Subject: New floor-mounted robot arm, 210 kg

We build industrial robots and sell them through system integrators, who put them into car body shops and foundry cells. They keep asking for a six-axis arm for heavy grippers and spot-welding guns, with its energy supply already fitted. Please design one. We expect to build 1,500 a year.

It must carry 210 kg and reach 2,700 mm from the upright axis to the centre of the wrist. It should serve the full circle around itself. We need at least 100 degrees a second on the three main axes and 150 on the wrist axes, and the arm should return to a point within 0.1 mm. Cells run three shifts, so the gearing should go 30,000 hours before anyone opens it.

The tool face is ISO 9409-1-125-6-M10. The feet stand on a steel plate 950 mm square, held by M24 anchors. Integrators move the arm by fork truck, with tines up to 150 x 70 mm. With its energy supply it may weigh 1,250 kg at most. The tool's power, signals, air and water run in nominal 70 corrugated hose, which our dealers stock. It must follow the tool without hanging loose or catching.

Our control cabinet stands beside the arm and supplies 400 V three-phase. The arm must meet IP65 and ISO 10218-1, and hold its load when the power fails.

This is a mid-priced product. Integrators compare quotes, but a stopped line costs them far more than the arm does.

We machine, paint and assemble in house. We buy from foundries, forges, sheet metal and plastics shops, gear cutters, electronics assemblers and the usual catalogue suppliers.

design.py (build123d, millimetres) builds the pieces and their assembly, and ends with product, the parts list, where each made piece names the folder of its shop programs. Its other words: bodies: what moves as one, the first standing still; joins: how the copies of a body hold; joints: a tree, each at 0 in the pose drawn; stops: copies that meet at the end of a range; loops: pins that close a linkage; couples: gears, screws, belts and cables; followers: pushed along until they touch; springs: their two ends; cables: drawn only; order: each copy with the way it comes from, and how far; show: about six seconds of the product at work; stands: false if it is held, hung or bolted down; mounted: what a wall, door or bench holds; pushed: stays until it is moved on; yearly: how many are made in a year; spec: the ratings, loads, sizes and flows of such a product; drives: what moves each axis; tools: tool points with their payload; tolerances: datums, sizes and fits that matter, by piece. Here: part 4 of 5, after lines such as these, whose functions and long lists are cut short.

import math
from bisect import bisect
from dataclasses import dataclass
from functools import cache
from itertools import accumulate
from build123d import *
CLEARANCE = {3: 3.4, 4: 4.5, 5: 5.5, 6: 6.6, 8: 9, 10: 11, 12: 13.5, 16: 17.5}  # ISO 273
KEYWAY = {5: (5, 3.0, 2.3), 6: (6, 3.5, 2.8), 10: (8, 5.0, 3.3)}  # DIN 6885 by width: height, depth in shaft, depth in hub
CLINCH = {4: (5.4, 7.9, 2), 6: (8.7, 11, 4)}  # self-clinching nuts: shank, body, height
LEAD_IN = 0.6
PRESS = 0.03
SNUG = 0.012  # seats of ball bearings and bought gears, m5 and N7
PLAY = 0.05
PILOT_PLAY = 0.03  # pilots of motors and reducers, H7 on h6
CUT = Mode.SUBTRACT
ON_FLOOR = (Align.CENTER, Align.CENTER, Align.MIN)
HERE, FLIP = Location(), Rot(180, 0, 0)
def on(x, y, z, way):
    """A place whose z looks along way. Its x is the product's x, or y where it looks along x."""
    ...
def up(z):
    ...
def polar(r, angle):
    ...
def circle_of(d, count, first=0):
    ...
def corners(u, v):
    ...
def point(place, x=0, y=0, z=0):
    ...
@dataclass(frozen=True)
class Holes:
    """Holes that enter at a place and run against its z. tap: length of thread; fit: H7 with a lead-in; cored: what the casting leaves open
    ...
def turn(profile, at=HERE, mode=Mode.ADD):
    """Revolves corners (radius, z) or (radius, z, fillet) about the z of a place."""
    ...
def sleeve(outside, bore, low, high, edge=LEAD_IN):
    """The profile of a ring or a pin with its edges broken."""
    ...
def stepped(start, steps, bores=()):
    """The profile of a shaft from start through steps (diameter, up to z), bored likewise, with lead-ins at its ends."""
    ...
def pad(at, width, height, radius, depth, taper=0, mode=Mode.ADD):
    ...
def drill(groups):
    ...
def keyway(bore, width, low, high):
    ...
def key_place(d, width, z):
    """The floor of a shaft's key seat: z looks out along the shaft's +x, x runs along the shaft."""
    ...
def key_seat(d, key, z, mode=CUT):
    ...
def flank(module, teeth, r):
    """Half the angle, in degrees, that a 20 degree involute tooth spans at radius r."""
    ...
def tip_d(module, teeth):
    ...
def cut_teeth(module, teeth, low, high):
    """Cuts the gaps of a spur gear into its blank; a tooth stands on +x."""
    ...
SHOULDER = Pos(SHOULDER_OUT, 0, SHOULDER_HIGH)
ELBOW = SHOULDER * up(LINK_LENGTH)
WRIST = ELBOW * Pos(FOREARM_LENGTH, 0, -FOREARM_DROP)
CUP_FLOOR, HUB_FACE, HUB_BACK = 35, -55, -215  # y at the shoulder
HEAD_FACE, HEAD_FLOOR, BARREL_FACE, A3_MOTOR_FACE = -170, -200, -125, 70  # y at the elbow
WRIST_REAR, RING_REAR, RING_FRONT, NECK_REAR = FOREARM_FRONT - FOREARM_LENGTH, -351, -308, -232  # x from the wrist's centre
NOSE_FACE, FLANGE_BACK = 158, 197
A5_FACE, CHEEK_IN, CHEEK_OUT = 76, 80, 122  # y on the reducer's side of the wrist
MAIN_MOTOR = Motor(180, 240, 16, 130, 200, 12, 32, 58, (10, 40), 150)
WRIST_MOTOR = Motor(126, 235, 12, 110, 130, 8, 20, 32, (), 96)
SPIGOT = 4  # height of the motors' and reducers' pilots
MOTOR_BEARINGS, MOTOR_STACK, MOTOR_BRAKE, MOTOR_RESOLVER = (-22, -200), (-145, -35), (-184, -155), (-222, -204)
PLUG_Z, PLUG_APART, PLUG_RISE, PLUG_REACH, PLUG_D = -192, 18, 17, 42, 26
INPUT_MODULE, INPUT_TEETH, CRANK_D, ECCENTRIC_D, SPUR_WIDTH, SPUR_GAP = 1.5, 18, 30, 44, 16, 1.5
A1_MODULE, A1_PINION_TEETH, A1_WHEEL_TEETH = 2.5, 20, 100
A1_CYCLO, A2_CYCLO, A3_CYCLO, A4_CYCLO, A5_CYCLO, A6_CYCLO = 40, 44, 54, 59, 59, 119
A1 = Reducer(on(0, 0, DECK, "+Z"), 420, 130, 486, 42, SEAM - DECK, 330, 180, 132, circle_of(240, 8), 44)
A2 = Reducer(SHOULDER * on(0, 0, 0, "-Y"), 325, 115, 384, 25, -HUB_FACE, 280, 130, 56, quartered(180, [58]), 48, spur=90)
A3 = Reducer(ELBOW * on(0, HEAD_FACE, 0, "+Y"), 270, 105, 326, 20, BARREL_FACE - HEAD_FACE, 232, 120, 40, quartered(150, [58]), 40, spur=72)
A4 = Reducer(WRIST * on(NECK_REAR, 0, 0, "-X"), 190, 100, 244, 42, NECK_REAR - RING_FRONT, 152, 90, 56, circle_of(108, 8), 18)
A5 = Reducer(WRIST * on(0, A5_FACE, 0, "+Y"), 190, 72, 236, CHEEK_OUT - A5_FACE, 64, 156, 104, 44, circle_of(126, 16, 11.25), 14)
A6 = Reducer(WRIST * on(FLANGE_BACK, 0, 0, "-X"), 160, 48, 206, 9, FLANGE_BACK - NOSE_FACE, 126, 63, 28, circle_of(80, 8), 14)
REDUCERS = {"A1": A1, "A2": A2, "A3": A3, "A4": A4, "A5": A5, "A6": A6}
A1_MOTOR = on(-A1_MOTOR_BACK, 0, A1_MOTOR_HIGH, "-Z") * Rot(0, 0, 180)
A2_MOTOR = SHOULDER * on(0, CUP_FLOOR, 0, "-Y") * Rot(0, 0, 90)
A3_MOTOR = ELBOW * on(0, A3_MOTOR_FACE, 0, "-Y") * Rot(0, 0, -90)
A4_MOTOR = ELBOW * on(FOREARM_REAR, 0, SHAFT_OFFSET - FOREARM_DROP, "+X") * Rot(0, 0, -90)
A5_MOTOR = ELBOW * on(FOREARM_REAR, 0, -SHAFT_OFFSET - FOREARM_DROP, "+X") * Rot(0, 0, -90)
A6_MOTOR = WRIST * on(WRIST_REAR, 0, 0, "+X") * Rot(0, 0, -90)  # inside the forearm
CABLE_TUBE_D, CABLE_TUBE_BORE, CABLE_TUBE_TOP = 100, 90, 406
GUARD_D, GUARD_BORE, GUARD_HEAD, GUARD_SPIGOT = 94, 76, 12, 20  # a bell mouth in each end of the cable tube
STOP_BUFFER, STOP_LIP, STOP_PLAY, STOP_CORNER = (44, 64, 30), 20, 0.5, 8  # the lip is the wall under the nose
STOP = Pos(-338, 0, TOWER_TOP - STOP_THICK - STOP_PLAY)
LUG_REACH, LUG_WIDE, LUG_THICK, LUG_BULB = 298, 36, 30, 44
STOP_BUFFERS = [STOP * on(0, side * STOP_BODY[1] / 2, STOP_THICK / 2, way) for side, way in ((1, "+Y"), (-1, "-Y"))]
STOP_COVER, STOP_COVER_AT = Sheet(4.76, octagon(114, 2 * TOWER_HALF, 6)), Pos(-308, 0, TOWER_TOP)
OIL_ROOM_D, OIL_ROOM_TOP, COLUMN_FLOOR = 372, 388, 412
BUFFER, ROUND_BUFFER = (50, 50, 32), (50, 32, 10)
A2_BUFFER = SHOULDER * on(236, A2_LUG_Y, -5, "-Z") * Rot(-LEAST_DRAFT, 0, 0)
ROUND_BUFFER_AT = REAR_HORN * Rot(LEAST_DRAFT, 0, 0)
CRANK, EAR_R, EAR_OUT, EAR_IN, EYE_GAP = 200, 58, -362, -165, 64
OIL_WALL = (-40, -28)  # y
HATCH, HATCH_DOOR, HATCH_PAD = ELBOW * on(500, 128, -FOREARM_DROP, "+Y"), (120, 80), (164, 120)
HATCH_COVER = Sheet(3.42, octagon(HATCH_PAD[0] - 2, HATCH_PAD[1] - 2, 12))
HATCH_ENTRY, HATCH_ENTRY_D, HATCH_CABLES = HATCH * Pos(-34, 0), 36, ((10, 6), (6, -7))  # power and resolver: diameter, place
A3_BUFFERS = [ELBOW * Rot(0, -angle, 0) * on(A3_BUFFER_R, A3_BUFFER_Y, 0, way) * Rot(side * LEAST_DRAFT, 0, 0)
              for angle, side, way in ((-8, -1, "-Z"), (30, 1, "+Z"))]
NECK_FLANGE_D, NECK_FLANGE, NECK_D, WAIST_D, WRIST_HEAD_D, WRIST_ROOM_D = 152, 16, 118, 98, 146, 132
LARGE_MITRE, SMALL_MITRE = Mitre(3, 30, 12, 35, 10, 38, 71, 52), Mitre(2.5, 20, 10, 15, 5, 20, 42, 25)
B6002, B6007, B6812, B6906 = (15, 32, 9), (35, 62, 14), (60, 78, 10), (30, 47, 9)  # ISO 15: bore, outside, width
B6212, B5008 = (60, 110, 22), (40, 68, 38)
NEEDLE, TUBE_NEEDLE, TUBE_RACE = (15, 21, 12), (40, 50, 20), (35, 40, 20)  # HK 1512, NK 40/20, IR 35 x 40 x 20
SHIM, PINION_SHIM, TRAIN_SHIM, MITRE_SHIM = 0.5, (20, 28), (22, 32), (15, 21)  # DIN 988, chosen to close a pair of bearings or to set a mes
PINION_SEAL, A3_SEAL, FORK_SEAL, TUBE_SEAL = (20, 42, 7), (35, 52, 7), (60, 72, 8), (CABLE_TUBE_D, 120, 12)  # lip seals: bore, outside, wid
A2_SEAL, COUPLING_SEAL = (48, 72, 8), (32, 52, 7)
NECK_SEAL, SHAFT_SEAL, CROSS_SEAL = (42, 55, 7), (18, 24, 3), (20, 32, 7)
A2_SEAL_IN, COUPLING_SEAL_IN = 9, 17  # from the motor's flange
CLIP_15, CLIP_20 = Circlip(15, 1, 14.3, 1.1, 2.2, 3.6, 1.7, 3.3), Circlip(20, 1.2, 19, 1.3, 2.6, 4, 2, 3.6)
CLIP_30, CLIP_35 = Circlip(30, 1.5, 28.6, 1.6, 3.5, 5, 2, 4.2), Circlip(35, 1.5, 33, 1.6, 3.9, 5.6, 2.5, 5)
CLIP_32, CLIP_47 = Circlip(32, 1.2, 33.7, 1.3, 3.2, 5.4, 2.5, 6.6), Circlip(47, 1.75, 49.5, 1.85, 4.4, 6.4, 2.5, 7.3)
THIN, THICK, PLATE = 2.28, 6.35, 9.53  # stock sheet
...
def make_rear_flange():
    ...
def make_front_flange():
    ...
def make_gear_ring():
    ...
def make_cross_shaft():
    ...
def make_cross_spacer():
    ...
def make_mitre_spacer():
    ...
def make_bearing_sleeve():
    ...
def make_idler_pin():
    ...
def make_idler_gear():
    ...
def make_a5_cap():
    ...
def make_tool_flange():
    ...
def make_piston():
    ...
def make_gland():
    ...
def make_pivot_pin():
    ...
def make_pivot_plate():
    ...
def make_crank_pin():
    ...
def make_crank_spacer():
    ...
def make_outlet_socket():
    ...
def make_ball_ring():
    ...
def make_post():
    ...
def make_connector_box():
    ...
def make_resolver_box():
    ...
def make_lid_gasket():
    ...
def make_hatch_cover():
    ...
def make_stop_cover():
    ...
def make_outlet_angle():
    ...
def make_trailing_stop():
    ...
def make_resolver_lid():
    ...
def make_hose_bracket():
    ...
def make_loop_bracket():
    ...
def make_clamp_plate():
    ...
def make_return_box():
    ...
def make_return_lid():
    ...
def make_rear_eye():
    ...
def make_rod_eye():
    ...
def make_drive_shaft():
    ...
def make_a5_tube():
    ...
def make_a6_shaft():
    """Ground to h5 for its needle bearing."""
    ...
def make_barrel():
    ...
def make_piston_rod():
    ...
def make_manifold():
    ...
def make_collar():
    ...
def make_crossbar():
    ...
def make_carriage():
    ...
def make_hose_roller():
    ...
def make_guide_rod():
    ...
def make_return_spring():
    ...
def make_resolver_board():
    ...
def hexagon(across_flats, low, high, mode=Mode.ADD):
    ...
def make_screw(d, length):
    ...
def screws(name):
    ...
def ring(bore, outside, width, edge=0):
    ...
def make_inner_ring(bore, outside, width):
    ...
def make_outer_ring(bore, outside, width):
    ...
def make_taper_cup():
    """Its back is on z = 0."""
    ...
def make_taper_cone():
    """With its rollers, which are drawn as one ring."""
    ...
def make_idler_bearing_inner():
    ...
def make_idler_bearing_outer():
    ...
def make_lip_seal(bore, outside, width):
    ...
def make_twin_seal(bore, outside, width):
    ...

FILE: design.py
@cache
def make_circlip(clip):
    floor, way = clip.groove / 2, math.copysign(1, clip.d - clip.groove)
    inner, outer = sorted((floor, floor + way * clip.back))
    across, eyes = (clip.gap + clip.lug) / 2, floor + way * clip.lug / 2
    with BuildPart() as piece:
        with BuildSketch():
            Circle(outer)
            Circle(inner, mode=CUT)
            Rectangle(2 * across, clip.d, align=(Align.CENTER, Align.MAX), mode=CUT)
            with Locations(*[(side * across, -math.sqrt(eyes ** 2 - across ** 2)) for side in (1, -1)]):
                Circle(clip.lug / 2 - PLAY)
                Circle(clip.hole / 2, mode=CUT)
        extrude(amount=clip.t)
    return piece.part


@cache
def make_clinch_nut(d):
    shank, outside, high = CLINCH[d]
    with BuildPart() as piece:
        turn([(d / 2, -0.9), (shank / 2, -0.9), (shank / 2, 0), (outside / 2, 0), (outside / 2, high), (d / 2, high)])
    return piece.part


@cache
def make_bonded_seal_lip():
    a, b, t = BONDED_SEAL[0] / 2, BONDED_SEAL[1] / 2, BONDED_SEAL[3]
    half = [(a, 0.3 * t), (a + 0.3, -0.22), (a + 0.65, -0.22), (b, 0)]
    with BuildPart() as piece:
        turn(half + [(r, t - z) for r, z in half[::-1]])
    return piece.part


def make_earth_lug():
    with BuildPart() as piece:
        pad(Pos(3.5, 0), 20, 13, 6, 2)
        turn([(0, 11), (3.75, 11), (3.75, 23.5), (2.75, 23.5), (2.75, 13.5), (0, 13.5)], on(0, 0, 3.8, "+X"))
        Hole(EARTH_WASHER[0] / 2)
    return piece.part


def make_o_ring(d, depth):
    with BuildPart() as piece:
        Torus((d + depth) / 2, CORD / 2)
    return piece.part


def make_u_cup(bore):
    """Its lips face +z, and are drawn as they stand free, 0.5 into what they press on."""
    a, b, high = bore / 2, bore / 2 + CUP[0], CUP[1] - 0.6
    side = [(1.3, high), (0.3, high), (-0.5, high - 0.9), (-0.4, high - 2), (0.1, 1.6), (0.1, 0.4), (0.35, 0)]
    with BuildPart() as piece:
        turn([((a + b) / 2, high - 3), *((a + r, z) for r, z in side), *((b - r, z) for r, z in side[::-1])])
    return piece.part


def make_wiper():
    r = ROD_D / 2
    with BuildPart() as piece:
        turn([(r + 0.5, 0), (r + WIPER[0], 0), (r + WIPER[0], WIPER[1]), (r + 1.9, WIPER[1]), (r + 0.6, 7), (r - 0.3, 7), (r + 0.5, 3)])
    return piece.part


@cache
def make_round_buffer(d, high, stud):
    with BuildPart() as piece:
        turn([(0, -2 * stud), (stud / 2, -2 * stud), (stud / 2, 0), (d / 2, 0), (d / 2, high, 3), (0, high)])
    return piece.part


@cache
def make_roller_pin():
    d, length, thread, reach = ROLLER_PIN
    with BuildPart() as piece:
        turn(stepped(-reach, [(thread, -3), (7.7, 0), (d, length), (18, length + 8)]))
        hexagon(6, length + 4, length + 8, CUT)
    return piece.part


def make_oil_valve():
    with BuildPart() as piece:
        turn([(0, -9), (5, -9), (5, 0), (8, 0), (8, 14), (10, 14), (10, 34, 2), (0, 34)])
        hexagon(17, 0, 8)
    return piece.part


def make_bursting_plug():
    """The disc closes its bore under the hexagon."""
    with BuildPart() as piece:
        turn(sleeve(16, 6, -PLUG_LENGTH, 2, 0))
        hexagon(19, 2, 10)
        drill([Holes(up(10), 6, 7.5)])
    return piece.part


def make_set_screw():
    d, length = SET_SCREW
    with BuildPart() as piece:
        turn(sleeve(d, 0, -length, 0))
        hexagon(d / 2, -d / 2, 0, CUT)
    return piece.part


@cache
def make_packing():
    with BuildPart() as piece:
        Box(*PACKING, align=ON_FLOOR)
        with Locations(*SCREWS["Connector box screw"][0].spots):
            Hole(CLEARANCE[6] / 2)
    return piece.part


@cache
def make_diamond_pin(d, length):
    """Its round shank, m6, is pressed in below z = 0; its head, g6, bears on two lands that face along y."""
    land, slope = PIN_LAND * d, math.tan(math.radians(PIN_RELIEF))
    waist = (land + math.sqrt(d * d - land * land) * slope) / 2
    with BuildPart() as piece:
        turn(sleeve(d + SNUG, 0, -length / 2, 0))
        turn(sleeve(d - SNUG, 0, 0, length / 2))
        with BuildSketch():
            Circle(d)
            Polygon((waist, 0), (0, waist / slope), (-waist, 0), (0, -waist / slope), align=None, mode=CUT)
        extrude(amount=length / 2, mode=CUT)
    return piece.part


def dowels(name):
    return [place * make_diamond_pin(d, length) for _, d, length, place in pins(name)]


@cache
def make_key(width, length):
    with BuildPart() as piece:
        with BuildSketch():
            SlotOverall(length, width)
        extrude(amount=KEYWAY[width][0])
    return piece.part


def keys(name, place):
    return [place * key_place(d, key[0], z) * make_key(*key) for d, key, z in KEY_SEATS[name]]


@cache
def make_plug():
    with BuildPart() as piece:
        turn(sleeve(16, 0, -PLUG_LENGTH, 0))
        hexagon(8, -5, 0, CUT)
    return piece.part


@cache
def make_mitre_gear(gear):
    cone, virtual = gear.module * gear.teeth / math.sqrt(2), gear.teeth * math.sqrt(2)
    small, root = 1 - gear.face / cone, -1.25 * gear.module

    def corner(height, share=1.0):
        return share * (cone + height) / math.sqrt(2), share * (cone - height) / math.sqrt(2)

    def gap(share):
        side = [polar(cone + h, 180 / virtual - flank(gear.module, virtual, cone + h) + 0.1)
                for h in (root, -0.6 * gear.module, 0, 0.6 * gear.module, 1.4 * gear.module)]
        spots = [(corner(u - cone, share), share * v) for u, v in side + [(u, -v) for u, v in side[::-1]]]
        return Wire.make_polygon([(r, v, z) for (r, z), v in spots])

    heel, toe = corner(root - 2), corner(root - 1, small)
    with BuildPart() as piece:
        turn([((gear.bore - SNUG) / 2, gear.front), (toe[0] - 1, gear.front), toe, corner(gear.module, small), corner(gear.module), heel,
              (gear.hub / 2, heel[1]), (gear.hub / 2, gear.back), ((gear.bore - SNUG) / 2, gear.back)])
        tool = Solid.make_loft([gap(small - 0.02), gap(1.05)], ruled=True)
        add([tool.moved(Rot(0, 0, (k + 0.5) * 360 / gear.teeth)) for k in range(gear.teeth)], mode=CUT, clean=False)
        keyway(gear.bore, gear.key, gear.front, gear.back)
    return piece.part

@cache
def make_motor_housing(motor):
    half, notch, rear = motor.side / 2, motor.spots[0][0] - motor.bolt - 1, 14 - motor.length
    with BuildPart() as piece:
        with BuildSketch():
            RectangleRounded(motor.side, motor.side, motor.side / 8)
        extrude(amount=rear)
        with BuildSketch(Plane.XY.offset(-motor.flange)):
            with Locations(*corners(half, half)):
                RectangleRounded(2 * (half - notch), 2 * (half - notch), motor.bolt)
        extrude(amount=rear, mode=CUT)
        for z in (-34, -126, -176, rear + 11):
            with BuildSketch(Plane.XY.offset(z)):
                Rectangle(motor.side + 2, motor.side + 2)
                Rectangle(motor.side - 2, motor.side - 2, mode=CUT)
            extrude(amount=1.5, mode=CUT)
        turn([(0, -motor.length), (0.3 * motor.side, -motor.length, 3), (0.3 * motor.side, rear), (0, rear)])
        add([Pos(*spot, rear) * FLIP * make_screw(4, 6) for spot in circle_of(0.72 * motor.side, 4, 45)])  # of its end cover
        turn(sleeve(motor.pilot - PILOT_PLAY, 0, -1, SPIGOT))
        turn(sleeve(motor.stator, 0, MOTOR_BRAKE[0], MOTOR_BEARINGS[0], 0), mode=CUT)
        turn(sleeve(52, 0, *MOTOR_RESOLVER, 0), mode=CUT)
        turn(sleeve(motor.shaft + 2 * PLAY, 0, MOTOR_RESOLVER[0], SPIGOT, 0), mode=CUT)
        drill([Holes(HERE, CLEARANCE[motor.bolt], motor.flange, motor.spots),
               Holes(on(0, half, PLUG_Z, "+Y"), 20, 6, ((PLUG_APART, 0), (-PLUG_APART, 0)))])
    return piece.part


@cache
def make_motor_stator(motor):
    low, high = MOTOR_STACK
    with BuildPart() as piece:
        turn(sleeve(motor.stator, 0.6 * motor.stator + 1.5, low, high, 0))
        turn(sleeve(0.92 * motor.stator, 0.68 * motor.stator, low - 8, high + 10, 3))
    return piece.part


@cache
def make_motor_rotor(motor):
    with BuildPart() as piece:
        turn(stepped(MOTOR_RESOLVER[0] + 2, [(motor.shaft, MOTOR_BRAKE[0] + PLAY), (motor.shaft + 8, MOTOR_STACK[0]),
                                             (0.6 * motor.stator, MOTOR_STACK[1]),
                                             (motor.shaft + 8, MOTOR_BEARINGS[0] - PLAY), (motor.shaft, motor.shaft_length)]))
        if motor.key:
            key_seat(motor.shaft, motor.key, motor.shaft_length - 4 - motor.key[1] / 2, Mode.ADD)
        else:
            cut_teeth(*SPLINE, COUPLING_GAP, motor.shaft_length)
    return piece.part


def make_motor_brake(motor):
    return ring(motor.shaft + 9, motor.stator, MOTOR_BRAKE[1] - MOTOR_BRAKE[0])


def make_motor_resolver(motor):
    return ring(motor.shaft + 1, 52, MOTOR_RESOLVER[1] - MOTOR_RESOLVER[0])


@cache
def make_motor_plug():
    with BuildPart() as piece:
        turn(stepped(-6, [(20, 0), (PLUG_D - 2, PLUG_RISE)]))
        turn([(0, -14), (PLUG_D / 2, -14, 6), (PLUG_D / 2, 22), (PLUG_D / 2 + 1, 22), (PLUG_D / 2 + 1, 34), (10, 36), (10, PLUG_REACH),
              (0, PLUG_REACH)], on(0, 0, PLUG_RISE, "+X"))
    return piece.part


MAIN_MOTORS, WRIST_MOTORS = (A1_MOTOR, A2_MOTOR, A3_MOTOR), (A4_MOTOR, A5_MOTOR, A6_MOTOR)
MAIN_ROTORS = (A1_PINION, A2.at * up(-CUP_FLOOR), A3.at * up(A3_MOTOR_FACE - HEAD_FACE) * FLIP)
WRIST_ROTORS = (*REAR_ROTORS, HOUSING)
PLUG_TURNS = (-90, 55, -90, -90, -90, 90)
PLUGS = [place * on(side * PLUG_APART, motor.side / 2, PLUG_Z, "+Y") * Rot(0, 0, swivel)  # power, then resolver
         for place, motor, swivel in zip(MAIN_MOTORS + WRIST_MOTORS, 3 * [MAIN_MOTOR] + 3 * [WRIST_MOTOR], PLUG_TURNS) for side in (1, -1)]

CASE_HOLES = {name: clear(f"{name} case screw", REDUCERS[name].at) for name in REDUCERS}
CASE_HOLES["A4"] += clear("Wrist mounting screw", A4.at)
CARRIER_HOLES = {"A1": tapped("A1 carrier screw", A1.at), "A2": tapped("A2 carrier screw", A2.at), "A3": tapped("A3 carrier screw", A3.at),
                 "A4": tapped("Neck screw", A4.at), "A5": clear("A5 carrier screw", A5.at), "A6": tapped("Flange screw", A6.at)}
for side, table in (("case", CASE_HOLES), ("carrier", CARRIER_HOLES)):
    for axis, unit in REDUCERS.items():
        table[axis] += [seat(unit.at.inverse() * place * FLIP, d + PILOT_PLAY, length / 2 + 1) for _, d, length, place in pins(axis, side)]
SEAL_FROM, SEAL_TO = 2, 7  # z of a reducer's own lip seal


def main_bearing_width(unit):
    return min(unit.length - unit.room[1], unit.room[0] - SEAL_TO)


def make_reducer_case(name):
    unit = REDUCERS[name]
    with BuildPart() as piece:
        turn(stepped(SEAL_FROM, [(unit.body - PILOT_PLAY, unit.flange_from), (unit.flange, unit.flange_to), (unit.body - PILOT_PLAY, unit.length)],
                     [(unit.race, unit.room[0] + PLAY), (unit.carrier - 6, unit.room[1] - PLAY), (unit.race, unit.length)]))
        if name == "A1":
            pockets = SCREWS["A1 case screw"][0]
            with BuildSketch(Plane.XY.offset(unit.flange_from)):
                with PolarLocations(unit.flange / 2, len(pockets.spots), 9):
                    SlotOverall(58, 28)
            extrude(amount=unit.flange_to - unit.flange_from - pockets.grip, mode=CUT)
            pad(Pos(unit.flange / 2 + 10, 0, unit.flange_from), 46, LUG_WIDE - 8, 4, LUG_THICK)
            turn([(0, -LUG_WIDE / 2), (LUG_BULB / 2, -LUG_WIDE / 2, 8), (LUG_BULB / 2, LUG_WIDE / 2, 8), (0, LUG_WIDE / 2)],
                 on(LUG_REACH - LUG_BULB / 2, 0, unit.flange_from + LUG_BULB / 2 + 1, "+Y"))
        if name == "A4":
            turn([(unit.race / 2 + 2, unit.flange_from), (102, unit.flange_from), (102, 15), (101, 15), (101, 13.5), (102, 13.5), (102, 12), (88, -NECK_FLANGE),
                  (NECK_FLANGE_D / 2 + 1.5, -NECK_FLANGE),
                  (NECK_FLANGE_D / 2 + 1.5, SEAL_FROM), (unit.race / 2 + 2, SEAL_FROM)])
        drill(CASE_HOLES[name])
    return piece.part


def make_reducer_carrier(name):
    unit = REDUCERS[name]
    with BuildPart() as piece:
        turn(stepped(-SPIGOT, [(unit.pilot - PILOT_PLAY, 0), (unit.carrier, unit.length)], [(unit.bore, unit.length)]))
        with BuildSketch(Plane.XY.offset(unit.room[0])):
            Circle(unit.carrier)
            with Locations(*unit.posts):
                Circle(unit.post / 2, mode=CUT)
        extrude(amount=unit.room[1] - unit.room[0], mode=CUT)
        drill([Holes(up(unit.length), CRANK_D, unit.length - 12, unit.cranks), *CARRIER_HOLES[name]])
    return piece.part


@cache
def make_reducer_disc(unit):
    with BuildPart() as piece:
        with BuildSketch():
            Circle(unit.carrier / 2 - 3.5)
            Circle(unit.bore / 2 + 4.1, mode=CUT)
            with Locations(*unit.posts):
                Circle(unit.post / 2, mode=CUT)
            for crank in unit.cranks:
                with Locations(crank):
                    Circle(ECCENTRIC_D / 2 + 0.1, mode=CUT)
        extrude(amount=(unit.room[1] - unit.room[0]) / 2 - 1)
    return piece.part


def discs(unit):
    return [unit.at * up(z) * make_reducer_disc(unit) for z in (unit.room[0], sum(unit.room) / 2 + 1)]


def main_bearings(unit):
    width = main_bearing_width(unit)
    return [unit.at * up(z) * ring(unit.carrier + 2 * PLAY, unit.race, width) for z in (unit.room[0] + PLAY - width, unit.room[1] - PLAY)]


def make_reducer_seal(unit):
    return make_lip_seal(unit.carrier, unit.race, SEAL_TO - SEAL_FROM)


@cache
def make_reducer_crank(unit):
    face = unit.length + SPUR_GAP, unit.length + SPUR_GAP + SPUR_WIDTH
    with BuildPart() as piece:
        turn(stepped(14, [(CRANK_D - 2 * PLAY, unit.room[0] + PLAY), (ECCENTRIC_D, unit.room[1] - PLAY), (CRANK_D - 2 * PLAY, face[0]),
                          (tip_d(INPUT_MODULE, unit.spur), face[1])]))
        cut_teeth(INPUT_MODULE, unit.spur, *face)
    return piece.part


def cranks(unit):
    return [unit.at * Pos(*spot) * Rot(0, 0, 180 / unit.spur) * make_reducer_crank(unit) for spot in unit.cranks]


def make_input_gear(teeth_from):
    """Comes with the A2 or A3 reducer, bored for the motor; z = 0 is the motor's flange."""
    face = teeth_from - 2, teeth_from + SPUR_WIDTH + 2
    with BuildPart() as piece:
        turn(led_in(stepped(SLEEVE_FROM, [(SLEEVE_D, SLEEVE_TO), (A3_SEAL[0], face[0] - 3), (22, face[0]),
                                          (tip_d(INPUT_MODULE, INPUT_TEETH), face[1])]), A3_SEAL[0], face[0] - 3, -1))
        turn([(0, SLEEVE_TO), (SLEEVE_D / 2, SLEEVE_TO), (A3_SEAL[0] / 2, SLEEVE_TO + SLEEVE_D - A3_SEAL[0]), (0, SLEEVE_TO + SLEEVE_D - A3_SEAL[0])])
        cut_teeth(INPUT_MODULE, INPUT_TEETH, *face)
        turn(sleeve(PINION_BORE, 0, 0, MAIN_MOTOR.shaft_length, 0), mode=CUT)
        keyway(*KEYWAYS["A1 pinion"][0])
    return piece.part


def eccentric(unit):
    """The steps of a reducer's central input within its carrier."""
    return [(unit.bore - 2 * PLAY, unit.room[0] + PLAY), (unit.bore + 8, unit.room[1] - PLAY), (unit.bore - 2 * PLAY, unit.length)]


def make_a1_input():
    with BuildPart() as piece:
        turn(stepped(10, [*eccentric(A1), (A1.bore - 6, A1_WHEEL[0]), (tip_d(A1_MODULE, A1_WHEEL_TEETH), A1_WHEEL[1])],
                     [(CABLE_TUBE_D + 6, A1_WHEEL[1])]))
        cut_teeth(A1_MODULE, A1_WHEEL_TEETH, *A1_WHEEL)
    return piece.part


def make_a4_input():
    end = NECK_REAR - A4_WHEEL_X
    with BuildPart() as piece:
        turn(stepped(4, [*eccentric(A4), (A4.bore - 1, end - WHEEL_WIDTH), (A4_SLEEVE_D + PRESS, end)], [(B6007[0] + 3, end)]))
        key_seat(A4_SLEEVE_D, WHEEL_KEY, end - WHEEL_KEY_IN, Mode.ADD)
    return piece.part


def make_a5_input():
    with BuildPart() as piece:
        turn(stepped(LARGE_MITRE.front - A5_FACE, [(LARGE_MITRE.bore + SNUG, LARGE_MITRE.back - A5_FACE), *eccentric(A5)]))
        key_seat(LARGE_MITRE.bore, TUBE_KEY, LARGE_MITRE.back - A5_FACE - TUBE_KEY_IN, Mode.ADD)
    return piece.part


def make_a6_input():
    apex = FLANGE_BACK - A6_APEX
    with BuildPart() as piece:
        turn(stepped(2, [*eccentric(A6)[:2], (A6.bore - 2 * PLAY, apex - SMALL_MITRE.back), (SMALL_MITRE.bore, apex - SMALL_MITRE.front)]))
        key_seat(SMALL_MITRE.bore, SMALL_KEY, apex - SMALL_MITRE.front - SMALL_KEY_IN, Mode.ADD)
    return piece.part


@cache
def make_accumulator():
    r, bore, (flats, high) = ACCUMULATOR_D / 2, ACCUMULATOR_BORE / 2, ACCUMULATOR_HEXAGON
    with BuildPart() as piece:
        turn([(bore, -ACCUMULATOR_STUD), (8, -ACCUMULATOR_STUD), (8, 0), (16, 0), (16, 28), (r, 44, 50), (r, 172, 50), (14, 186), (14, 196), (0, 196),
              (0, 182), (r - 6, 167, 44), (r - 6, 49, 44), (bore, 32)])
        hexagon(flats, 0, high)
        drill([Holes(up(high), ACCUMULATOR_BORE, high, through=True)])
        turn(sleeve(ACCUMULATOR_D + 2, ACCUMULATOR_D - 6, 103, 113, 1))  # girth weld
    return piece.part


def make_gauge():
    with BuildPart() as piece:
        turn([(0, -9), (5, -9), (5, 0), (8, 0), (8, 30), (31.5, 30, 3), (31.5, 56), (28, 56), (28, 54), (0, 54)])
    return piece.part


def make_bellows():
    folds = [(r, 14 + 7.5 * k) for k, r in enumerate(6 * (36, 47))]
    outside = [(NOSE_D / 2 + 2, 0), (NOSE_D / 2 + 2, 12), *folds, (ROD_D / 2 + 2.2, BELLOWS_LENGTH - 8), (ROD_D / 2 + 2.2, BELLOWS_LENGTH)]
    with BuildPart() as piece:
        turn(outside + [(r - 2, z) for r, z in outside[::-1]])
    return piece.part


@cache
def make_buffer(size, edge, screw):
    with BuildPart() as piece:
        Box(*size, align=ON_FLOOR)
        fillet(piece.edges().filter_by_position(Axis.Z, 1, size[2]), edge)
        drill(clear(screw, SCREWS[screw][0].at, sets=only(0)))
    return piece.part


def make_socket(name):
    d = SOCKETS[name][0]
    with BuildPart() as piece:
        pad(HERE, d + 12, d + 12, 4, SOCKET_FLANGE)
        turn([(0, -SOCKET_TAIL), (d / 2, -SOCKET_TAIL), (d / 2, 22), (d / 2 - 3, 22), (d / 2 - 3, 8), (0, 8)])
        with Locations(up(8)), PolarLocations(d / 4, 8):
            Cylinder(d / 30, 10, align=ON_FLOOR)
        drill([Holes(up(SOCKET_FLANGE), CLEARANCE[4], SOCKET_FLANGE, corners(d / 2 + 1, d / 2 + 1))])
    return piece.part


def make_junction():
    width, height = RDC_WINDOWS[1][1]
    with BuildPart() as piece:
        pad(HERE, JUNCTION_FLANGE[0], height + 2, 4, JUNCTION_FLANGE[1])
        pad(up(-RDC_FLOOR), width - 1, height - 1, WINDOW_CORNER, 30)
        drill(clear("Junction screw", JUNCTION))
    return piece.part


def make_signal_grommet():
    middle, (width, height) = RDC_WINDOWS[0]
    with BuildPart() as piece:
        pad(Pos(*middle), width, height, WINDOW_CORNER, RDC_FLOOR)
        pad(Pos(*middle, RDC_FLOOR), width + 6, height + 6, WINDOW_CORNER, 4)
        pad(Pos(*middle, -2), width - 8, height + 2, WINDOW_CORNER, 2)
        drill([Holes(up(2 * RDC_FLOOR), d, 3 * RDC_FLOOR, spots) for d, spots in ((DATA_D, GROMMET_SPOTS[:1]), (RESOLVER_D, GROMMET_SPOTS[1:]))])
    return piece.part


def make_arm_box():
    with BuildPart() as piece:
        Box(*ARM_BOX_SIZE, align=ON_FLOOR)
        fillet(piece.edges().filter_by_position(Axis.Z, 1, ARM_BOX_SIZE[2]), 5)
        drill(tapped("Arm box screw", ARM_BOX))
    return piece.part


@cache
def make_standoff():
    with BuildPart() as piece:
        turn(sleeve(6.5, 0, 0, STANDOFF, 0.44))
        with BuildSketch():
            RegularPolygon(5.5 / 2, 6, major_radius=False, rotation=30)
        extrude(amount=STANDOFF, mode=Mode.INTERSECT)
        turn([(0, -STANDOFF_THREAD), (1.2, -STANDOFF_THREAD), (1.5, 0.3 - STANDOFF_THREAD), (1.5, -0.75), (1.18, -0.75), (1.18, 0), (0, 0)])
        drill([Holes(up(STANDOFF), 3, STANDOFF_THREAD)])
    return piece.part


def make_hatch_grommet():
    with BuildPart() as piece:
        turn(stepped(-4, [(HATCH_ENTRY_D + 3, 0), (HATCH_ENTRY_D, HATCH_COVER.t), (HATCH_ENTRY_D + 10, HATCH_COVER.t + 6)]))
        for d, aside in HATCH_CABLES:
            with Locations((0, aside)):
                Hole(d / 2)
    return piece.part


def make_grommet():
    with BuildPart() as piece:
        turn(stepped(-THIN - 4, [(LINES_D + 14, -THIN), (LINES_D + 10, 0), (LINES_D + 20, 4)], [(LINES_D + 1, 4)]))
    return piece.part


@cache
def make_conduit_clamp(d):
    """The conduit runs along x."""
    high = d / 2 + CLAMP_RISE
    with BuildPart() as piece:
        with BuildSketch(Plane.YZ):
            Trapezoid(d + 8, high, 90 - math.degrees(math.atan((d - 36) / 2 / high)), rotation=180, align=(Align.CENTER, Align.MAX))
            with Locations((0, high)):
                Circle(d / 2 + 11)
                SlotOverall(d + 40, 16)
                Circle(d / 2 + 0.3, mode=CUT)
        extrude(amount=CLAMP_WIDE / 2, both=True)
        drill(clamp_screws(HERE).clear(HERE))
    return piece.part


@cache
def make_cable_star():
    """Drawn as it stands free, 0.3 into its clamp."""
    with BuildPart() as piece:
        Cylinder(HOSE_D / 2 + 0.6, CLAMP_WIDE)
        for d, spot in STAR_HOLES.items():
            with Locations(spot):
                Hole(d / 2)
    return piece.part


@cache
def make_cable_guard():
    a, b, c = GUARD_BORE / 2, (CABLE_TUBE_BORE + 0.08) / 2, GUARD_D / 2
    with BuildPart() as piece:
        turn([(a, -GUARD_SPIGOT, 5), (b, -GUARD_SPIGOT), (b, 0), (c, 0), (c, GUARD_HEAD), (a, GUARD_HEAD, 8)])
    return piece.part


def make_hose_holder():
    with BuildPart() as piece:
        turn([(HOSE_D / 2 + 0.3, 40), (50, 40), (64, 26, 8), (64, -24, 6), (48, -24), (48, 10), (HOSE_D / 2 + 0.3, 10)])
        pad(on(HOLDER_ASIDE, -32, 0, "+Y"), 38, 40, 10, 64)
        turn(sleeve(96, 0, -24, 10, 0), mode=CUT)
        turn(sleeve(POST_D, 0, -70, 70, 0), on(HOLDER_ASIDE, 0, 0, "+Y"), CUT)
    return piece.part


def make_hose_protector():
    with BuildPart() as piece:
        turn([(HOSE_D / 2 + 0.3, 10), (48, 10), (48, -24), (61, -30, 8), (61, -72, 30), (42, -100), (HOSE_D / 2 + 0.3, -100)])
    return piece.part


# ================================================================ assembly

if __name__ == "__main__":
    assembly = Compound(children=[
        make_base(),  # Base
        PANEL * make_connector_box(),  # Connector box
        SOCKETS["Motor"][1] * make_socket("Motor"),  # Motor socket
        SOCKETS["Data"][1] * make_socket("Data"),  # Data socket
        SOCKETS["Supply"][1] * make_socket("Supply"),  # Supply socket
        *[group.at * make_packing() for group in SCREWS["Connector box screw"]],  # Packing strip
        *[place * ring(*EARTH_WASHER) for place in EARTH_POINTS],  # Earth washer
        *[place * make_earth_lug() for place in EARTH_LUGS],  # Earth lug
        STOP * make_trailing_stop(),  # Trailing stop
        *[place * make_buffer(STOP_BUFFER, 6, "Stop buffer screw") for place in STOP_BUFFERS],  # Stop buffer
        STOP_COVER_AT * make_stop_cover(),  # Stop cover
        up(CABLE_TUBE_TOP - CABLE_TUBE_LENGTH) * make_cable_tube(),  # Cable tube
        *[up(CABLE_TUBE_TOP) * end * make_cable_guard() for end in (HERE, up(-CABLE_TUBE_LENGTH) * FLIP)],  # Cable guard
        make_column(),  # Column
        up(OIL_ROOM_TOP + TUBE_SEAL[2]) * FLIP * make_lip_seal(*TUBE_SEAL),  # Tube seal
        A1_PINION * make_a1_pinion(),  # A1 pinion
        A1_PINION * up(A1_JOURNAL[0]) * make_inner_ring(*B6212),  # Column bearing inner
        A1_PINION * up(A1_JOURNAL[0]) * make_outer_ring(*B6212),  # Column bearing outer
        A2_MOTOR * up(A2_SEAL_IN) * make_lip_seal(*A2_SEAL),  # A2 input seal
        SHOULDER * make_link_arm(),  # Link arm
        ELBOW * make_forearm(),  # Forearm
        ELBOW * on(0, OIL_WALL[1], 0, "-Y") * make_lip_seal(*A3_SEAL),  # A3 input seal
        A1.at * make_reducer_case("A1"),  # A1 reducer case
        A1.at * make_reducer_carrier("A1"),  # A1 carrier
        *discs(A1),  # A1 disc
        *main_bearings(A1),  # A1 main bearing
        A1.at * up(SEAL_FROM) * make_reducer_seal(A1),  # A1 reducer seal
        A2.at * make_reducer_case("A2"),  # A2 reducer case
        A2.at * make_reducer_carrier("A2"),  # A2 carrier
        *discs(A2),  # A2 disc
        *main_bearings(A2),  # A2 main bearing
        A2.at * up(SEAL_FROM) * make_reducer_seal(A2),  # A2 reducer seal
        A3.at * make_reducer_case("A3"),  # A3 reducer case
        A3.at * make_reducer_carrier("A3"),  # A3 carrier
        *discs(A3),  # A3 disc
        *main_bearings(A3),  # A3 main bearing
        A3.at * up(SEAL_FROM) * make_reducer_seal(A3),  # A3 reducer seal
        A4.at * make_reducer_case("A4"),  # A4 reducer case
        A4.at * make_reducer_carrier("A4"),  # A4 carrier
        *discs(A4),  # A4 disc
        *main_bearings(A4),  # A4 main bearing
        A4.at * up(SEAL_FROM) * make_reducer_seal(A4),  # A4 reducer seal
        A5.at * make_reducer_case("A5"),  # A5 reducer case
        A5.at * make_reducer_carrier("A5"),  # A5 carrier
        *discs(A5),  # A5 disc
        *main_bearings(A5),  # A5 main bearing
        A5.at * up(SEAL_FROM) * make_reducer_seal(A5),  # A5 reducer seal
        A6.at * make_reducer_case("A6"),  # A6 reducer case
        A6.at * make_reducer_carrier("A6"),  # A6 carrier
        *discs(A6),  # A6 disc
        *main_bearings(A6),  # A6 main bearing
        A6.at * up(SEAL_FROM) * make_reducer_seal(A6),  # A6 reducer seal
        A1.at * make_a1_input(),  # A1 input
        MAIN_ROTORS[1] * make_input_gear(CUP_FLOOR + A2.length + SPUR_GAP),  # A2 input
        *cranks(A2),  # A2 crank
        MAIN_ROTORS[2] * make_input_gear(A3_MOTOR_FACE - HEAD_FACE - A3.length - SPUR_GAP - SPUR_WIDTH),  # A3 input
        *cranks(A3),  # A3 crank
        A4.at * make_a4_input(),  # A4 input
        A5.at * A5_TURN * make_a5_input(),  # A5 input
        A6.at * make_a6_input(),  # A6 input
        *[place * make_motor_housing(MAIN_MOTOR) for place in MAIN_MOTORS],  # Main motor housing
        *[place * make_motor_stator(MAIN_MOTOR) for place in MAIN_MOTORS],  # Main motor stator
        *[place * make_motor_rotor(MAIN_MOTOR) for place in MAIN_ROTORS],  # Main motor rotor
        *[place * up(MOTOR_BRAKE[0]) * make_motor_brake(MAIN_MOTOR) for place in MAIN_MOTORS],  # Main motor brake
        *[place * up(MOTOR_RESOLVER[0]) * make_motor_resolver(MAIN_MOTOR) for place in MAIN_MOTORS],  # Main motor resolver
        *[place * make_motor_plug() for place in PLUGS[:6]],  # Main motor plug
        *[place * make_motor_housing(WRIST_MOTOR) for place in WRIST_MOTORS],  # Wrist motor housing
        *[place * make_motor_stator(WRIST_MOTOR) for place in WRIST_MOTORS],  # Wrist motor stator
        *[place * make_motor_rotor(WRIST_MOTOR) for place in WRIST_ROTORS],  # Wrist motor rotor
        *[place * up(MOTOR_BRAKE[0]) * make_motor_brake(WRIST_MOTOR) for place in WRIST_MOTORS],  # Wrist motor brake
        *[place * up(MOTOR_RESOLVER[0]) * make_motor_resolver(WRIST_MOTOR) for place in WRIST_MOTORS],  # Wrist motor resolver
        *[place * make_motor_plug() for place in PLUGS[6:]],  # Wrist motor plug
        *[place * make_drive_shaft() for place in DRIVE_SHAFTS],  # Drive shaft
        *[place * make_shaft_socket() for place in SHAFT_SOCKETS],  # Shaft socket
        HOUSING * make_input_housing(),  # Input housing
        GEAR_RING * make_gear_ring(),  # Gear ring
        *[place * up(-DOWEL_LENGTH / 2) * ring(0, DOWEL_D, DOWEL_LENGTH, LEAD_IN) for place in DOWELS],  # Dowel
        *[place * make_diamond_pin(DOWEL_D, DOWEL_LENGTH) for place in HOUSING_PINS],  # Housing pin
        *dowels("Joint dowel"),  # Joint dowel
        *dowels("Wrist dowel"),  # Wrist dowel
        PINIONS[0] * make_a4_pinion(),  # A4 pinion
        PINIONS[1] * make_a5_pinion(),  # A5 pinion
        *[place * make_taper_cone() for place in PINION_BEARINGS],  # Pinion bearing inner
        *[place * make_taper_cup() for place in PINION_BEARINGS],  # Pinion bearing outer
        *[place * up(SHIM) * make_pinion_spacer() for place in PRELOAD_SHIMS],  # Pinion spacer
        *[place * ring(PINION_SHIM[0] + 0.1, PINION_SHIM[1], SHIM) for place in PINION_SHIMS + PRELOAD_SHIMS],  # Pinion shim
        *[place * FLIP * make_circlip(CLIP_20) for place in PINION_SHIMS],  # Pinion circlip
        *[HOUSING * Pos(*spot) * make_lip_seal(*PINION_SEAL) for spot in PINION_SPOTS],  # Pinion seal
        HOUSING * up(COUPLING_SEAL_IN) * make_lip_seal(*COUPLING_SEAL),  # Coupling seal
        ALONG * up(A4_WHEEL_X) * make_a4_wheel(),  # A4 wheel
        ALONG * up(A5_WHEEL_X) * make_a5_wheel(),  # A5 wheel
        A5_TUBE * make_a5_tube(),  # A5 tube
        keys("A5 tube", A5_TUBE)[0],  # Wheel key
        keys("A5 tube", A5_TUBE)[1],  # Tube key
        ALONG * up(TUBE_BEARINGS[0]) * make_inner_ring(*B6007),  # Tube bearing inner
        ALONG * up(TUBE_BEARINGS[0]) * make_outer_ring(*B6007),  # Tube bearing outer
        ALONG * up(TUBE_BEARINGS[0]) * FLIP * make_circlip(CLIP_35),  # Tube circlip
        ALONG * up(NECK_SEAL_FLOOR - NECK_SEAL[2]) * make_twin_seal(*NECK_SEAL),  # Neck seal
        A5_TUBE * up(0.5) * make_twin_seal(*SHAFT_SEAL),  # Shaft seal
        ALONG * up(TUBE_BEARINGS[1]) * ring(*TUBE_RACE, 0.3),  # Tube race
        ALONG * up(TUBE_BEARINGS[1]) * ring(TUBE_NEEDLE[0] + PLAY, *TUBE_NEEDLE[1:], 0.3),  # Tube needle bearing
        ALONG * up(NECK_REAR + SPIGOT) * make_bearing_retainer(),  # Bearing retainer
        ALONG * up(TUBE_BEARINGS[1] + TUBE_RACE[2]) * make_tube_spacer(),  # Tube spacer
        A5_TUBE * up(TUBE_LENGTH - NEEDLE[2]) * ring(NEEDLE[0] + PRESS, *NEEDLE[1:]),  # Needle bearing
        A6_SHAFT * up(MITRE_SHIM_Z) * ring(MITRE_SHIM[0] + 0.1, MITRE_SHIM[1], SHIM),  # Mitre shim
        A6_SHAFT * up(MITRE_SHIM_Z) * FLIP * make_circlip(CLIP_15),  # Mitre circlip
        A6_SHAFT * make_a6_shaft(),  # A6 shaft
        HOUSING * up(COUPLING_GAP) * make_a6_coupling(),  # A6 coupling
        COUPLING_BEARING * make_inner_ring(*B6906),  # Coupling bearing inner
        COUPLING_BEARING * make_outer_ring(*B6906),  # Coupling bearing outer
        COUPLING_BEARING * up(B6906[2]) * make_circlip(CLIP_30),  # Coupling circlip
        COUPLING_BEARING * FLIP * make_circlip(CLIP_47),  # Housing circlip
        *keys("A6 shaft", A6_SHAFT) + keys("Cross shaft", CROSS_SHAFTS[0]) + keys("Cross shaft", CROSS_SHAFTS[1]),  # Small key
        WRIST * make_wrist_body(),  # Wrist body
        *[WRIST * place * make_mitre_gear(LARGE_MITRE) for place in (on(0, 0, 0, "-X"), on(0, 0, 0, "+Y") * A5_TURN)],  # Large mitre gear

        *[place * make_mitre_gear(SMALL_MITRE) for place in (WRIST * on(0, 0, 0, "-X"), *CROSS_SHAFTS, WRIST * on(A6_APEX, 0, 0, "+X"))],  # Small mitre gear
        WRIST * make_swing_fork(),  # Swing fork
        CAP * make_a5_cap(),  # A5 cap
        CROSS_SHAFTS[0] * make_bearing_sleeve(),  # Bearing sleeve
        CROSS_SHAFTS[0] * up(FORK_BEARING - FORK_SEAL[2]) * make_lip_seal(*FORK_SEAL),  # Fork seal
        CROSS_SHAFTS[0] * up(FORK_BEARING) * make_inner_ring(*B6812),  # Fork bearing inner
        CROSS_SHAFTS[0] * up(FORK_BEARING) * make_outer_ring(*B6812),  # Fork bearing outer
        *[place * make_cross_shaft() for place in CROSS_SHAFTS],  # Cross shaft
        *[place * up(CROSS_BEARINGS[0] + B6002[2]) * make_cross_spacer() for place in CROSS_SHAFTS],  # Cross spacer
        CROSS_SHAFTS[0] * up(CROSS_BEARINGS[1] - 2 * CROSS_SEAL[2]) * make_twin_seal(*CROSS_SEAL),  # Cross seal
        *[place * up(SMALL_MITRE.back) * make_mitre_spacer() for place in CROSS_SHAFTS],  # Mitre spacer
        *[place * make_inner_ring(*B6002) for place in TRAIN_BEARINGS],  # Train bearing inner
        *[place * make_outer_ring(*B6002) for place in TRAIN_BEARINGS],  # Train bearing outer
        IDLER * up(IDLER_BEARING_Z) * make_idler_bearing_inner(),  # Idler bearing inner
        IDLER * up(IDLER_BEARING_Z) * make_idler_bearing_outer(),  # Idler bearing outer
        *[place * make_circlip(CLIP_32) for place in TRAIN_CLIPS],  # Train circlip
        *[place * up(-SHIM) * ring(TRAIN_SHIM[0], TRAIN_SHIM[1] - 0.2, SHIM) for place in TRAIN_CLIPS[:2]],  # Train shim
        TRAIN_CLIPS[2] * Rot(0, 0, 180) * make_circlip(CLIP_15),  # Idler circlip
        IDLER * make_idler_pin(),  # Idler pin
        IDLER * make_idler_gear(),  # Idler gear
        WRIST * make_oval_cover(),  # Oval cover
        FLANGE * make_tool_flange(),  # Tool flange
        REAR_EYE * make_pivot_pin(),  # Pivot pin
        PIVOT_PLATE * make_pivot_plate(),  # Pivot plate
        REAR_EYE * make_rear_eye(),  # Rear eye
        CYLINDER * up(BARREL_AT) * make_barrel(),  # Barrel
        CYLINDER * up(BARREL_AT + BARREL_GROOVE) * make_o_ring(BARREL_SPIGOT, -GROOVE_DEPTH),  # Barrel seal
        REAR_FLANGE * make_rear_flange(),  # Rear flange
        FRONT_FLANGE * make_front_flange(),  # Front flange
        MANIFOLD * make_manifold(),  # Manifold
        GLAND * make_gland(),  # Gland
        GLAND * up(GLAND_GROOVE) * make_o_ring(GLAND_BORE, -GROOVE_DEPTH),  # Gland seal
        GLAND * up(ROD_CUP_Z + CUP[1]) * FLIP * make_u_cup(ROD_D),  # Rod seal
        *[GLAND * up(z + 0.1) * ring(ROD_D, ROD_D + 2 * BAND[0], BAND[1] - 0.2) for z in ROD_BANDS_Z],  # Rod guide band
        GLAND * up(WIPER_Z) * make_wiper(),  # Wiper
        GLAND * up(GLAND_NOSE - 12) * make_bellows(),  # Bellows
        *[place * up(BONDED_SEAL[3]) * make_accumulator() for place in ACCUMULATOR_PORTS],  # Accumulator
        *[place * ring(*BONDED_SEAL[1:]) for place in BONDED_SEALS],  # Bonded seal ring
        *[place * make_bonded_seal_lip() for place in BONDED_SEALS],  # Bonded seal lip
        GAUGE * make_gauge(),  # Gauge
        OIL_VALVE * make_oil_valve(),  # Charging coupling
        GALLERIES[0] * make_bursting_plug(),  # Bursting plug
        PISTON * make_piston(),  # Piston
        PISTON * up(PISTON_CUP_Z) * make_u_cup(BORE_D - 2 * CUP[0]),  # Piston seal
        PISTON * up(PISTON_BAND_Z + 0.1) * ring(BORE_D - 2 * BAND[0], BORE_D - PLAY, BAND[1] - 0.2),  # Piston guide band
        ROD * make_piston_rod(),  # Piston rod
        SET_SCREW_AT * make_set_screw(),  # Eye set screw
        ROD_EYE * make_rod_eye(),  # Rod eye
        *[place * up(-EYE_HALF) * make_inner_ring(*B5008) for place in (REAR_EYE, ROD_EYE)],  # Eye bearing inner
        *[place * up(-EYE_HALF) * make_outer_ring(*B5008) for place in (REAR_EYE, ROD_EYE)],  # Eye bearing outer
        CRANK_PIN * make_crank_pin(),  # Crank pin
        CRANK_PIN * up(-EYE_GAP / 2 - 1) * make_crank_spacer(),  # Crank spacer
        *[place * make_buffer(BUFFER, 4, "Buffer screw") for place in (A2_BUFFER, *A3_BUFFERS)],  # Buffer
        ROUND_BUFFER_AT * make_round_buffer(*ROUND_BUFFER),  # Round buffer
        *[place * make_plug() for places in OIL_PLUGS.values() for place in places],  # Oil plug
        RDC * make_resolver_box(),  # Resolver box
        RDC_RIM * make_lid_gasket(),  # Lid gasket
        RDC_LID_AT * make_resolver_lid(),  # Resolver lid
        *[place * make_standoff() for place in STANDOFF_STUDS.places],  # Standoff
        BOARD_AT * make_resolver_board(),  # Resolver board
        JUNCTION * make_junction(),  # Motor junction
        RDC * make_signal_grommet(),  # Signal grommet
        ARM_BOX * make_arm_box(),  # Arm box
        HATCH * make_hatch_cover(),  # Hatch cover
        HATCH_ENTRY * make_hatch_grommet(),  # Hatch grommet
        BRACKET * make_hose_bracket(),  # Hose bracket
        *[place * make_clamp_plate() for place in CLAMP_PLATES],  # Clamp plate
        *[place * make_conduit_clamp(HOSE_D) for place in (*HOSE_CLAMPS, BOX_CLAMP, *LOOP_CLAMPS)],  # Hose clamp
        *[place * make_cable_star() for place in STARS],  # Cable star
        LOOP_BRACKET_AT * make_loop_bracket(),  # Loop bracket
        *[place * make_conduit_clamp(HARNESS_D) for place in HARNESS_CLAMPS],  # Harness clamp
        CROSSBAR_AT * make_crossbar(),  # Crossbar
        BOX * make_return_box(),  # Return box
        RETURN_LID_AT * make_return_lid(),  # Return lid
        INLET * make_grommet(),  # Grommet
        OUTLET * make_outlet_socket(),  # Outlet socket
        ANGLE_AT * make_outlet_angle(),  # Outlet angle
        BALL_RING * make_ball_ring(),  # Ball ring
        SPRING * make_return_spring(),  # Return spring
        CARRIAGE * make_carriage(),  # Carriage
        *[CARRIAGE * end * up(-BUSH[2]) * ring(*BUSH, 0.2) for end in RUNNER_ENDS],  # Carriage bush
        *[CARRIAGE * Pos(*spot, RUNNER) * make_hose_roller() for spot in ROLLER_SPOTS],  # Hose roller
        *[CARRIAGE * Pos(*spot, RUNNER) * make_roller_pin() for spot in ROLLER_SPOTS],  # Roller pin
        *[place * make_guide_rod() for place in GUIDE_RODS],  # Guide rod
        COLLAR * make_collar(),  # Collar
        POST * make_post(),  # Post
        HOLDER * make_hose_holder(),  # Hose holder
        HOLDER * make_hose_protector(),  # Hose protector
        *[place * make_clinch_nut(4) for _, place in nuts(4)],  # Clinch nut M4
        *[place * make_clinch_nut(6) for _, place in nuts(6)],  # Clinch nut M6
        *screws("A1 carrier screw"),  # A1 carrier screw
        *screws("A1 case screw"),  # A1 case screw
        *screws("A2 carrier screw"),  # A2 carrier screw
        *screws("A2 case screw"),  # A2 case screw
        *screws("A3 carrier screw"),  # A3 carrier screw
        *screws("A3 case screw"),  # A3 case screw
        *screws("Main motor screw"),  # Main motor screw
        *screws("Wrist motor screw"),  # Wrist motor screw
        *screws("Wrist mounting screw"),  # Wrist mounting screw
        *screws("A4 case screw"),  # A4 case screw
        *screws("Neck screw"),  # Neck screw
        *screws("A5 carrier screw"),  # A5 carrier screw
        *screws("A5 case screw"),  # A5 case screw
        *screws("A6 case screw"),  # A6 case screw
        *screws("Flange screw"),  # Flange screw
        *screws("Cover screw"),  # Cover screw
        *screws("Gland screw"),  # Gland screw
        *screws("Piston screw"),  # Piston screw
        *screws("Pivot screw"),  # Pivot screw
        *screws("Crank pin screw"),  # Crank pin screw
        *screws("Buffer screw"),  # Buffer screw
        *screws("Connector box screw"),  # Connector box screw
        *screws("Socket screw"),  # Socket screw
        *screws("Earth screw"),  # Earth screw
        *screws("Resolver box screw"),  # Resolver box screw
        *screws("Resolver lid screw"),  # Resolver lid screw
        *screws("Board screw"),  # Board screw
        *screws("Junction screw"),  # Junction screw
        *screws("Bracket screw"),  # Bracket screw
        *screws("Clamp plate screw"),  # Clamp plate screw
        *screws("Clamp screw"),  # Clamp screw
        *screws("Box rear screw"),  # Box rear screw
        *screws("Box front screw"),  # Box front screw
        *screws("Crossbar screw"),  # Crossbar screw
        *screws("Box lid screw"),  # Box lid screw
        *screws("Outlet screw"),  # Outlet screw
        *screws("Guide rod screw"),  # Guide rod screw
        *screws("Arm box screw"),  # Arm box screw
        *screws("Collar screw"),  # Collar screw
        *screws("Barrel screw"),  # Barrel screw
        *screws("Stop cover screw"),  # Stop cover screw
        *screws("Hatch screw"),  # Hatch screw
        *screws("Angle screw"),  # Angle screw
        *screws("Stop buffer screw"),  # Stop buffer screw
        *screws("Loop bracket screw"),  # Loop bracket screw
    ])


# ================================================================ product


def n(*names):
    """Names of copies: "Pin" is Pin-1, "Pin-2,3" is Pin-2 and Pin-3; a screw's name gives all its copies, "Screw/2" those of its second set."""
    copies = []
    for name in names:
        piece, _, chosen = name.replace("/", "-").partition("-")
        numbers = [int(k) for k in chosen.split(",") if k]
        if piece in SCREWS:
            sets = [k for k, group in enumerate(SCREWS[piece], 1) for _ in group.spots]
            numbers = [i for i, k in enumerate(sets, 1) if k in numbers or not chosen]
        copies += [f"{piece}-{k}" for k in numbers or [1]]
    return copies


def motor_shell(kind, k):
    return [*(f"{kind} motor {part}-{k}" for part in ("housing", "stator", "brake", "resolver")), f"{kind} motor plug-{2 * k - 1},{2 * k}"]


def case_side(axis):
    return [f"{axis} reducer case", f"{axis} main bearing-1,2", f"{axis} reducer seal"]


def carrier_side(axis):
    return [f"{axis} carrier", f"{axis} disc-1,2"]


def bearing(name, numbers="1"):
    return [f"{name} bearing inner-{numbers}", f"{name} bearing outer-{numbers}"]


def bonded_seal(numbers):
    return [f"Bonded seal ring-{numbers}", f"Bonded seal lip-{numbers}"]


def nuts_in(sheet):
    return {f"Clinch nut M{d}-{k}": place for d in CLINCH for k, (name, place) in enumerate(nuts(d), 1) if name == sheet}


def plugs_in(*links):
    listed = [(link, place) for link, places in OIL_PLUGS.items() for place in places]
    return {f"Oil plug-{k}": place for k, (link, place) in enumerate(listed, 1) if link in links}


def clamps(*names):
    """Copies of clamps, each with the set of its screws."""
    return [name for copy in n(*names) for name in (copy, f"Clamp screw/{list(CLAMPS).index(copy) + 1}")]


def pins_in(*links):
    return {copy: place for link in links for copy, *_, place in pins(link)}


def female(groups):
    return [{"male": False, "d": holes.d, "pitch": holes.pitch, "from": point(place), "to": point(place, z=-holes.tap)} for holes in groups
            if holes.tap for place in holes.places]


def male(d, pitch, start, end, at=HERE):
    return [{"male": True, "d": d, "pitch": pitch, "from": point(at, z=start), "to": point(at, z=end)}]


ORANGE, SLATE, BLACK, HOSE_GREY = "#f08018 paint", "#2b3338 paint", "black paint", "#2e393e plastic"
IRON, CAST_ALLOY, ALLOY, GEAR_STEEL = "ductile iron", "aluminium A356", "aluminium 6061-T6", "case-hardening steel 16MnCr5"
TEMPERED, C45, S355, SHEET_STEEL, ACETAL = "alloy steel 42CrMo4", "steel C45", "structural steel S355", "steel DC01", "acetal (POM)"
MADE = [
    (IRON, SLATE, ["Base"]),
    (IRON, ORANGE, ["Column", "Link arm"]),
    ("ductile iron EN-GJS-800-10", ORANGE, ["Wrist body"]),  # austempered, for the blend behind its head
    (CAST_ALLOY, ORANGE, ["Forearm", "Input housing", "Swing fork", "Oval cover"]),
    (ALLOY, ORANGE, ["Gear ring", "A5 cap"]),
    (CAST_ALLOY, "aluminium", ["Carriage"]),
    (ALLOY, "aluminium", ["Collar"]),
    (GEAR_STEEL, "steel", [*TEETH, "A6 shaft"]),
    (TEMPERED, "steel", ["Drive shaft", "Shaft socket", "A5 tube", "Bearing sleeve", "Idler pin", "Pivot pin", "Crank pin"]),
    (TEMPERED, "blackened steel", ["Tool flange"]),
    (S355, "blackened steel", ["Rod eye", "Rear flange", "Front flange", "Trailing stop"]),
    (CAST_ALLOY, SLATE, ["Resolver box"]),
    ("rubber NBR", "black rubber", ["Lid gasket"]),
    (S355, ORANGE, ["Hatch cover"]),
    (TEMPERED, "chrome", ["Piston rod"]),
    (C45, "steel", ["Tube spacer", "A6 coupling", "Pinion spacer", "Cross spacer", "Mitre spacer", "Crank spacer", "Cable tube"]),
    (C45, "zinc steel", ["Pivot plate"]),
    (IRON, "blackened steel", ["Piston", "Gland"]),
    ("stainless steel 303", "stainless steel", ["Post"]),
    (S355, SLATE, ["Rear eye", "Barrel", "Manifold", "Stop cover", "Resolver lid"]),
    (ALLOY, SLATE, ["Crossbar"]),
    (S355, BLACK, ["Hose bracket", "Clamp plate"]),
    ("mild steel S235", BLACK, ["Outlet angle", "Loop bracket"]),
    (SHEET_STEEL, SLATE, ["Connector box"]),
    (SHEET_STEEL, "#202226 paint", ["Return box", "Return lid"]),
    (ACETAL, "black plastic", ["Outlet socket", "Ball ring", "Hose roller"]),
    ("stainless steel 303", "stainless steel", ["Guide rod"]),
    ("spring steel", "steel", ["Return spring"]),
    ("FR4", "green plastic", ["Resolver board"]),
    (SHEET_STEEL, "steel", ["Bearing retainer"]),
]
PIECES = {name: {"folder": name.lower().replace(" ", "_"), "material": material, "finish": finish, "threads": female(HOLES.get(name, ()))}
          for material, finish, names in MADE for name in names}
PIECES["Barrel"]["threads"] += [thread for ends in BARREL_THREADS for thread in male(BARREL_OUT, BARREL_PITCH, *ends)]
PIECES["Rod eye"]["threads"] += male(*ROD_THREAD[:2], EYE_SHANK[0] + ROD_RELIEF, EYE_SHANK[1], on(0, 0, 0, "+X"))
for name in ("Rear flange", "Front flange"):
    PIECES[name]["threads"] += female([Holes(up(BARREL_FLANGE), BARREL_OUT, BARREL_FLANGE, tap=BARREL_FLANGE, fine=BARREL_PITCH)])
PIECES |= {name: {"bought": "diamond locating pin {} x {}, hardened, shank m6, head g6".format(*size), "material": "steel", "finish": "steel"}
           for name, size in (*PIN_SIZES.items(), ("Housing pin", (DOWEL_D, DOWEL_LENGTH)))}
PIECES |= {name: {"bought": f"ISO4762 M{sets[0].d}x{sets[0].length}", "finish": "blackened steel"} for name, sets in SCREWS.items()}

# Ratio, rated N m and paint; grams of case, carrier, disc, main bearing and input
for axis, ratio, rated, paint, grams in (("A1", A1_CYCLO, 5900, SLATE, (48000, 39000, 5500, 4000, 8000)),
                                         ("A2", A2_CYCLO * A2.spur // INPUT_TEETH, 7000, ORANGE, (20000, 31000, 5500, 1500, 1100)),
                                         ("A3", A3_CYCLO * A3.spur // INPUT_TEETH + 1, 4900, ORANGE, (12500, 19000, 3400, 950, 850)),
                                         ("A4", A4_CYCLO, 1600, BLACK, (11000, 7000, 1200, 600, 1100)),
                                         ("A5", A5_CYCLO + 1, 1600, ORANGE, (5500, 6200, 1100, 400, 1200)),
                                         ("A6", A6_CYCLO, 800, ORANGE, (4500, 2800, 500, 200, 220))):
    sold_as = f"cycloidal reducer {REDUCERS[axis].flange} x {REDUCERS[axis].length} with main bearings and rotary shaft seal, {ratio}:1, {rated} N m"
    for part, mass in zip(("reducer case", "carrier", "disc", "main bearing", "input"), grams):
        PIECES[f"{axis} {part}"] = {"bought": sold_as, "material": "steel", "finish": paint if part == "reducer case" else "steel", "grams": mass}
    PIECES[f"{axis} carrier"]["threads"] = female(CARRIER_HOLES[axis])
    PIECES[f"{axis} reducer seal"] = {"bought": sold_as, "material": "rubber NBR", "finish": "black rubber", "grams": 60}
    if REDUCERS[axis].spur:
        PIECES[f"{axis} crank"] = {"bought": sold_as, "material": "steel", "finish": "steel", "grams": 28 * REDUCERS[axis].spur}

for kind, sold_as, grams in (("Main", "AC servo motor 180 square, 400 V, 36 N m, 32 A, 4500 rpm, with 24 V brake, resolver and oil-tight flange",
                              (8000, 10000, 6200, 3200, 250, 120)),
                             ("Wrist", "AC servo motor 126 square, 400 V, 11 N m, 11 A, 4800 rpm, with 24 V brake, resolver, spline, oil-tight flange",
                              (4300, 4000, 2400, 1300, 200, 120))):
    for part, finish, mass in zip(("housing", "stator", "rotor", "brake", "resolver", "plug"),
                                  ("#25272b paint", "copper", "steel", "zinc steel", "brass", BLACK), grams):
        PIECES[f"{kind} motor {part}"] = {"bought": sold_as, "material": "aluminium" if part == "housing" else "steel",
                                          "finish": finish, "grams": mass}

for name, sold_as in (("Pinion", "taper roller bearing 32004 X, 20 x 42 x 15, 24 kN"), ("Train", "angular contact ball bearing 7002, 15 x 32 x 9"),
                      ("Idler", "BEARING 6002"), ("Column", "ball bearing 6212-2Z, 60 x 110 x 22, 55 kN"),
                      ("Tube", "ball bearing 6007, 35 x 62 x 14, 16.8 kN"), ("Fork", "ball bearing 61812, 60 x 78 x 10"),
                      ("Coupling", "ball bearing 61906, 30 x 47 x 9, 7.3 kN"),
                      ("Eye", "sealed cylindrical roller bearing NNF 5008, 40 x 68 x 38, 79 kN")):
    PIECES |= {f"{name} bearing {side}": {"bought": sold_as, "material": "steel", "finish": "steel"} for side in ("inner", "outer")}

GUIDE_TAPE = {"material": "PTFE", "finish": "brown plastic", "flexible": True}
NBR, POLYAMIDE = {"material": "rubber NBR", "finish": "black rubber"}, {"material": "PA6-GF30", "finish": "black plastic"}
PIECES |= {name: {"bought": "rotary shaft seal {} x {} x {}, type A, nbr".format(*size), **NBR}
           for name, size in (("Tube seal", TUBE_SEAL), ("A3 input seal", A3_SEAL), ("Pinion seal", PINION_SEAL), ("Fork seal", FORK_SEAL),
                              ("A2 input seal", A2_SEAL), ("Coupling seal", COUPLING_SEAL))}
PIECES |= {name: {"bought": "rotary shaft seal {} x {} x {}, two opposed lips, nbr".format(*size), **NBR}
           for name, size in (("Neck seal", NECK_SEAL), ("Shaft seal", SHAFT_SEAL), ("Cross seal", CROSS_SEAL))}
PIECES |= {name: {"bought": "shim ring DIN 988 {} x {} x {}".format(*size, SHIM), "material": "steel", "finish": "steel"}
           for name, size in (("Pinion shim", PINION_SHIM), ("Train shim", TRAIN_SHIM), ("Mitre shim", MITRE_SHIM))}
PIECES |= {name: {"bought": "polyurethane stop buffer {} x {} x {} with steel screw sleeve".format(*size), "material": "TPU",
                  "finish": "white plastic"} for name, size in (("Buffer", BUFFER), ("Stop buffer", STOP_BUFFER))}
PIECES |= {name: {"bought": f"{kind} {clip.d} x {clip.t}, groove {clip.groove} x {clip.slot}", "material": "spring steel",
                  "finish": "blackened steel", "flexible": True}
           for kind, clips in (("bore circlip DIN 472", {"Housing circlip": CLIP_47, "Train circlip": CLIP_32}),
                               ("shaft circlip DIN 471", {"Pinion circlip": CLIP_20, "Idler circlip": CLIP_15, "Mitre circlip": CLIP_15,
                                                          "Coupling circlip": CLIP_30, "Tube circlip": CLIP_35}))
           for name, clip in clips.items()}
PIECES |= {f"Clinch nut M{d}": {"bought": f"CLINCH M{d}"} for d in CLINCH}
PIECES |= {name: {"bought": f"parallel key DIN 6885 A {width} x {KEYWAY[width][0]} x {length}", "material": C45, "finish": "steel"}
           for name, (width, length) in (("Wheel key", WHEEL_KEY), ("Tube key", TUBE_KEY), ("Small key", SMALL_KEY))}
PIECES |= {
    "Large mitre gear": {"bought": "ground zerol mitre gear, module 3, 30 teeth, bore 35 N6 with keyway", "material": GEAR_STEEL, "finish": "steel"},
    "Small mitre gear": {"bought": "ground zerol mitre gear, module 2.5, 20 teeth, bore 15 N6 with keyway", "material": GEAR_STEEL, "finish": "steel"},
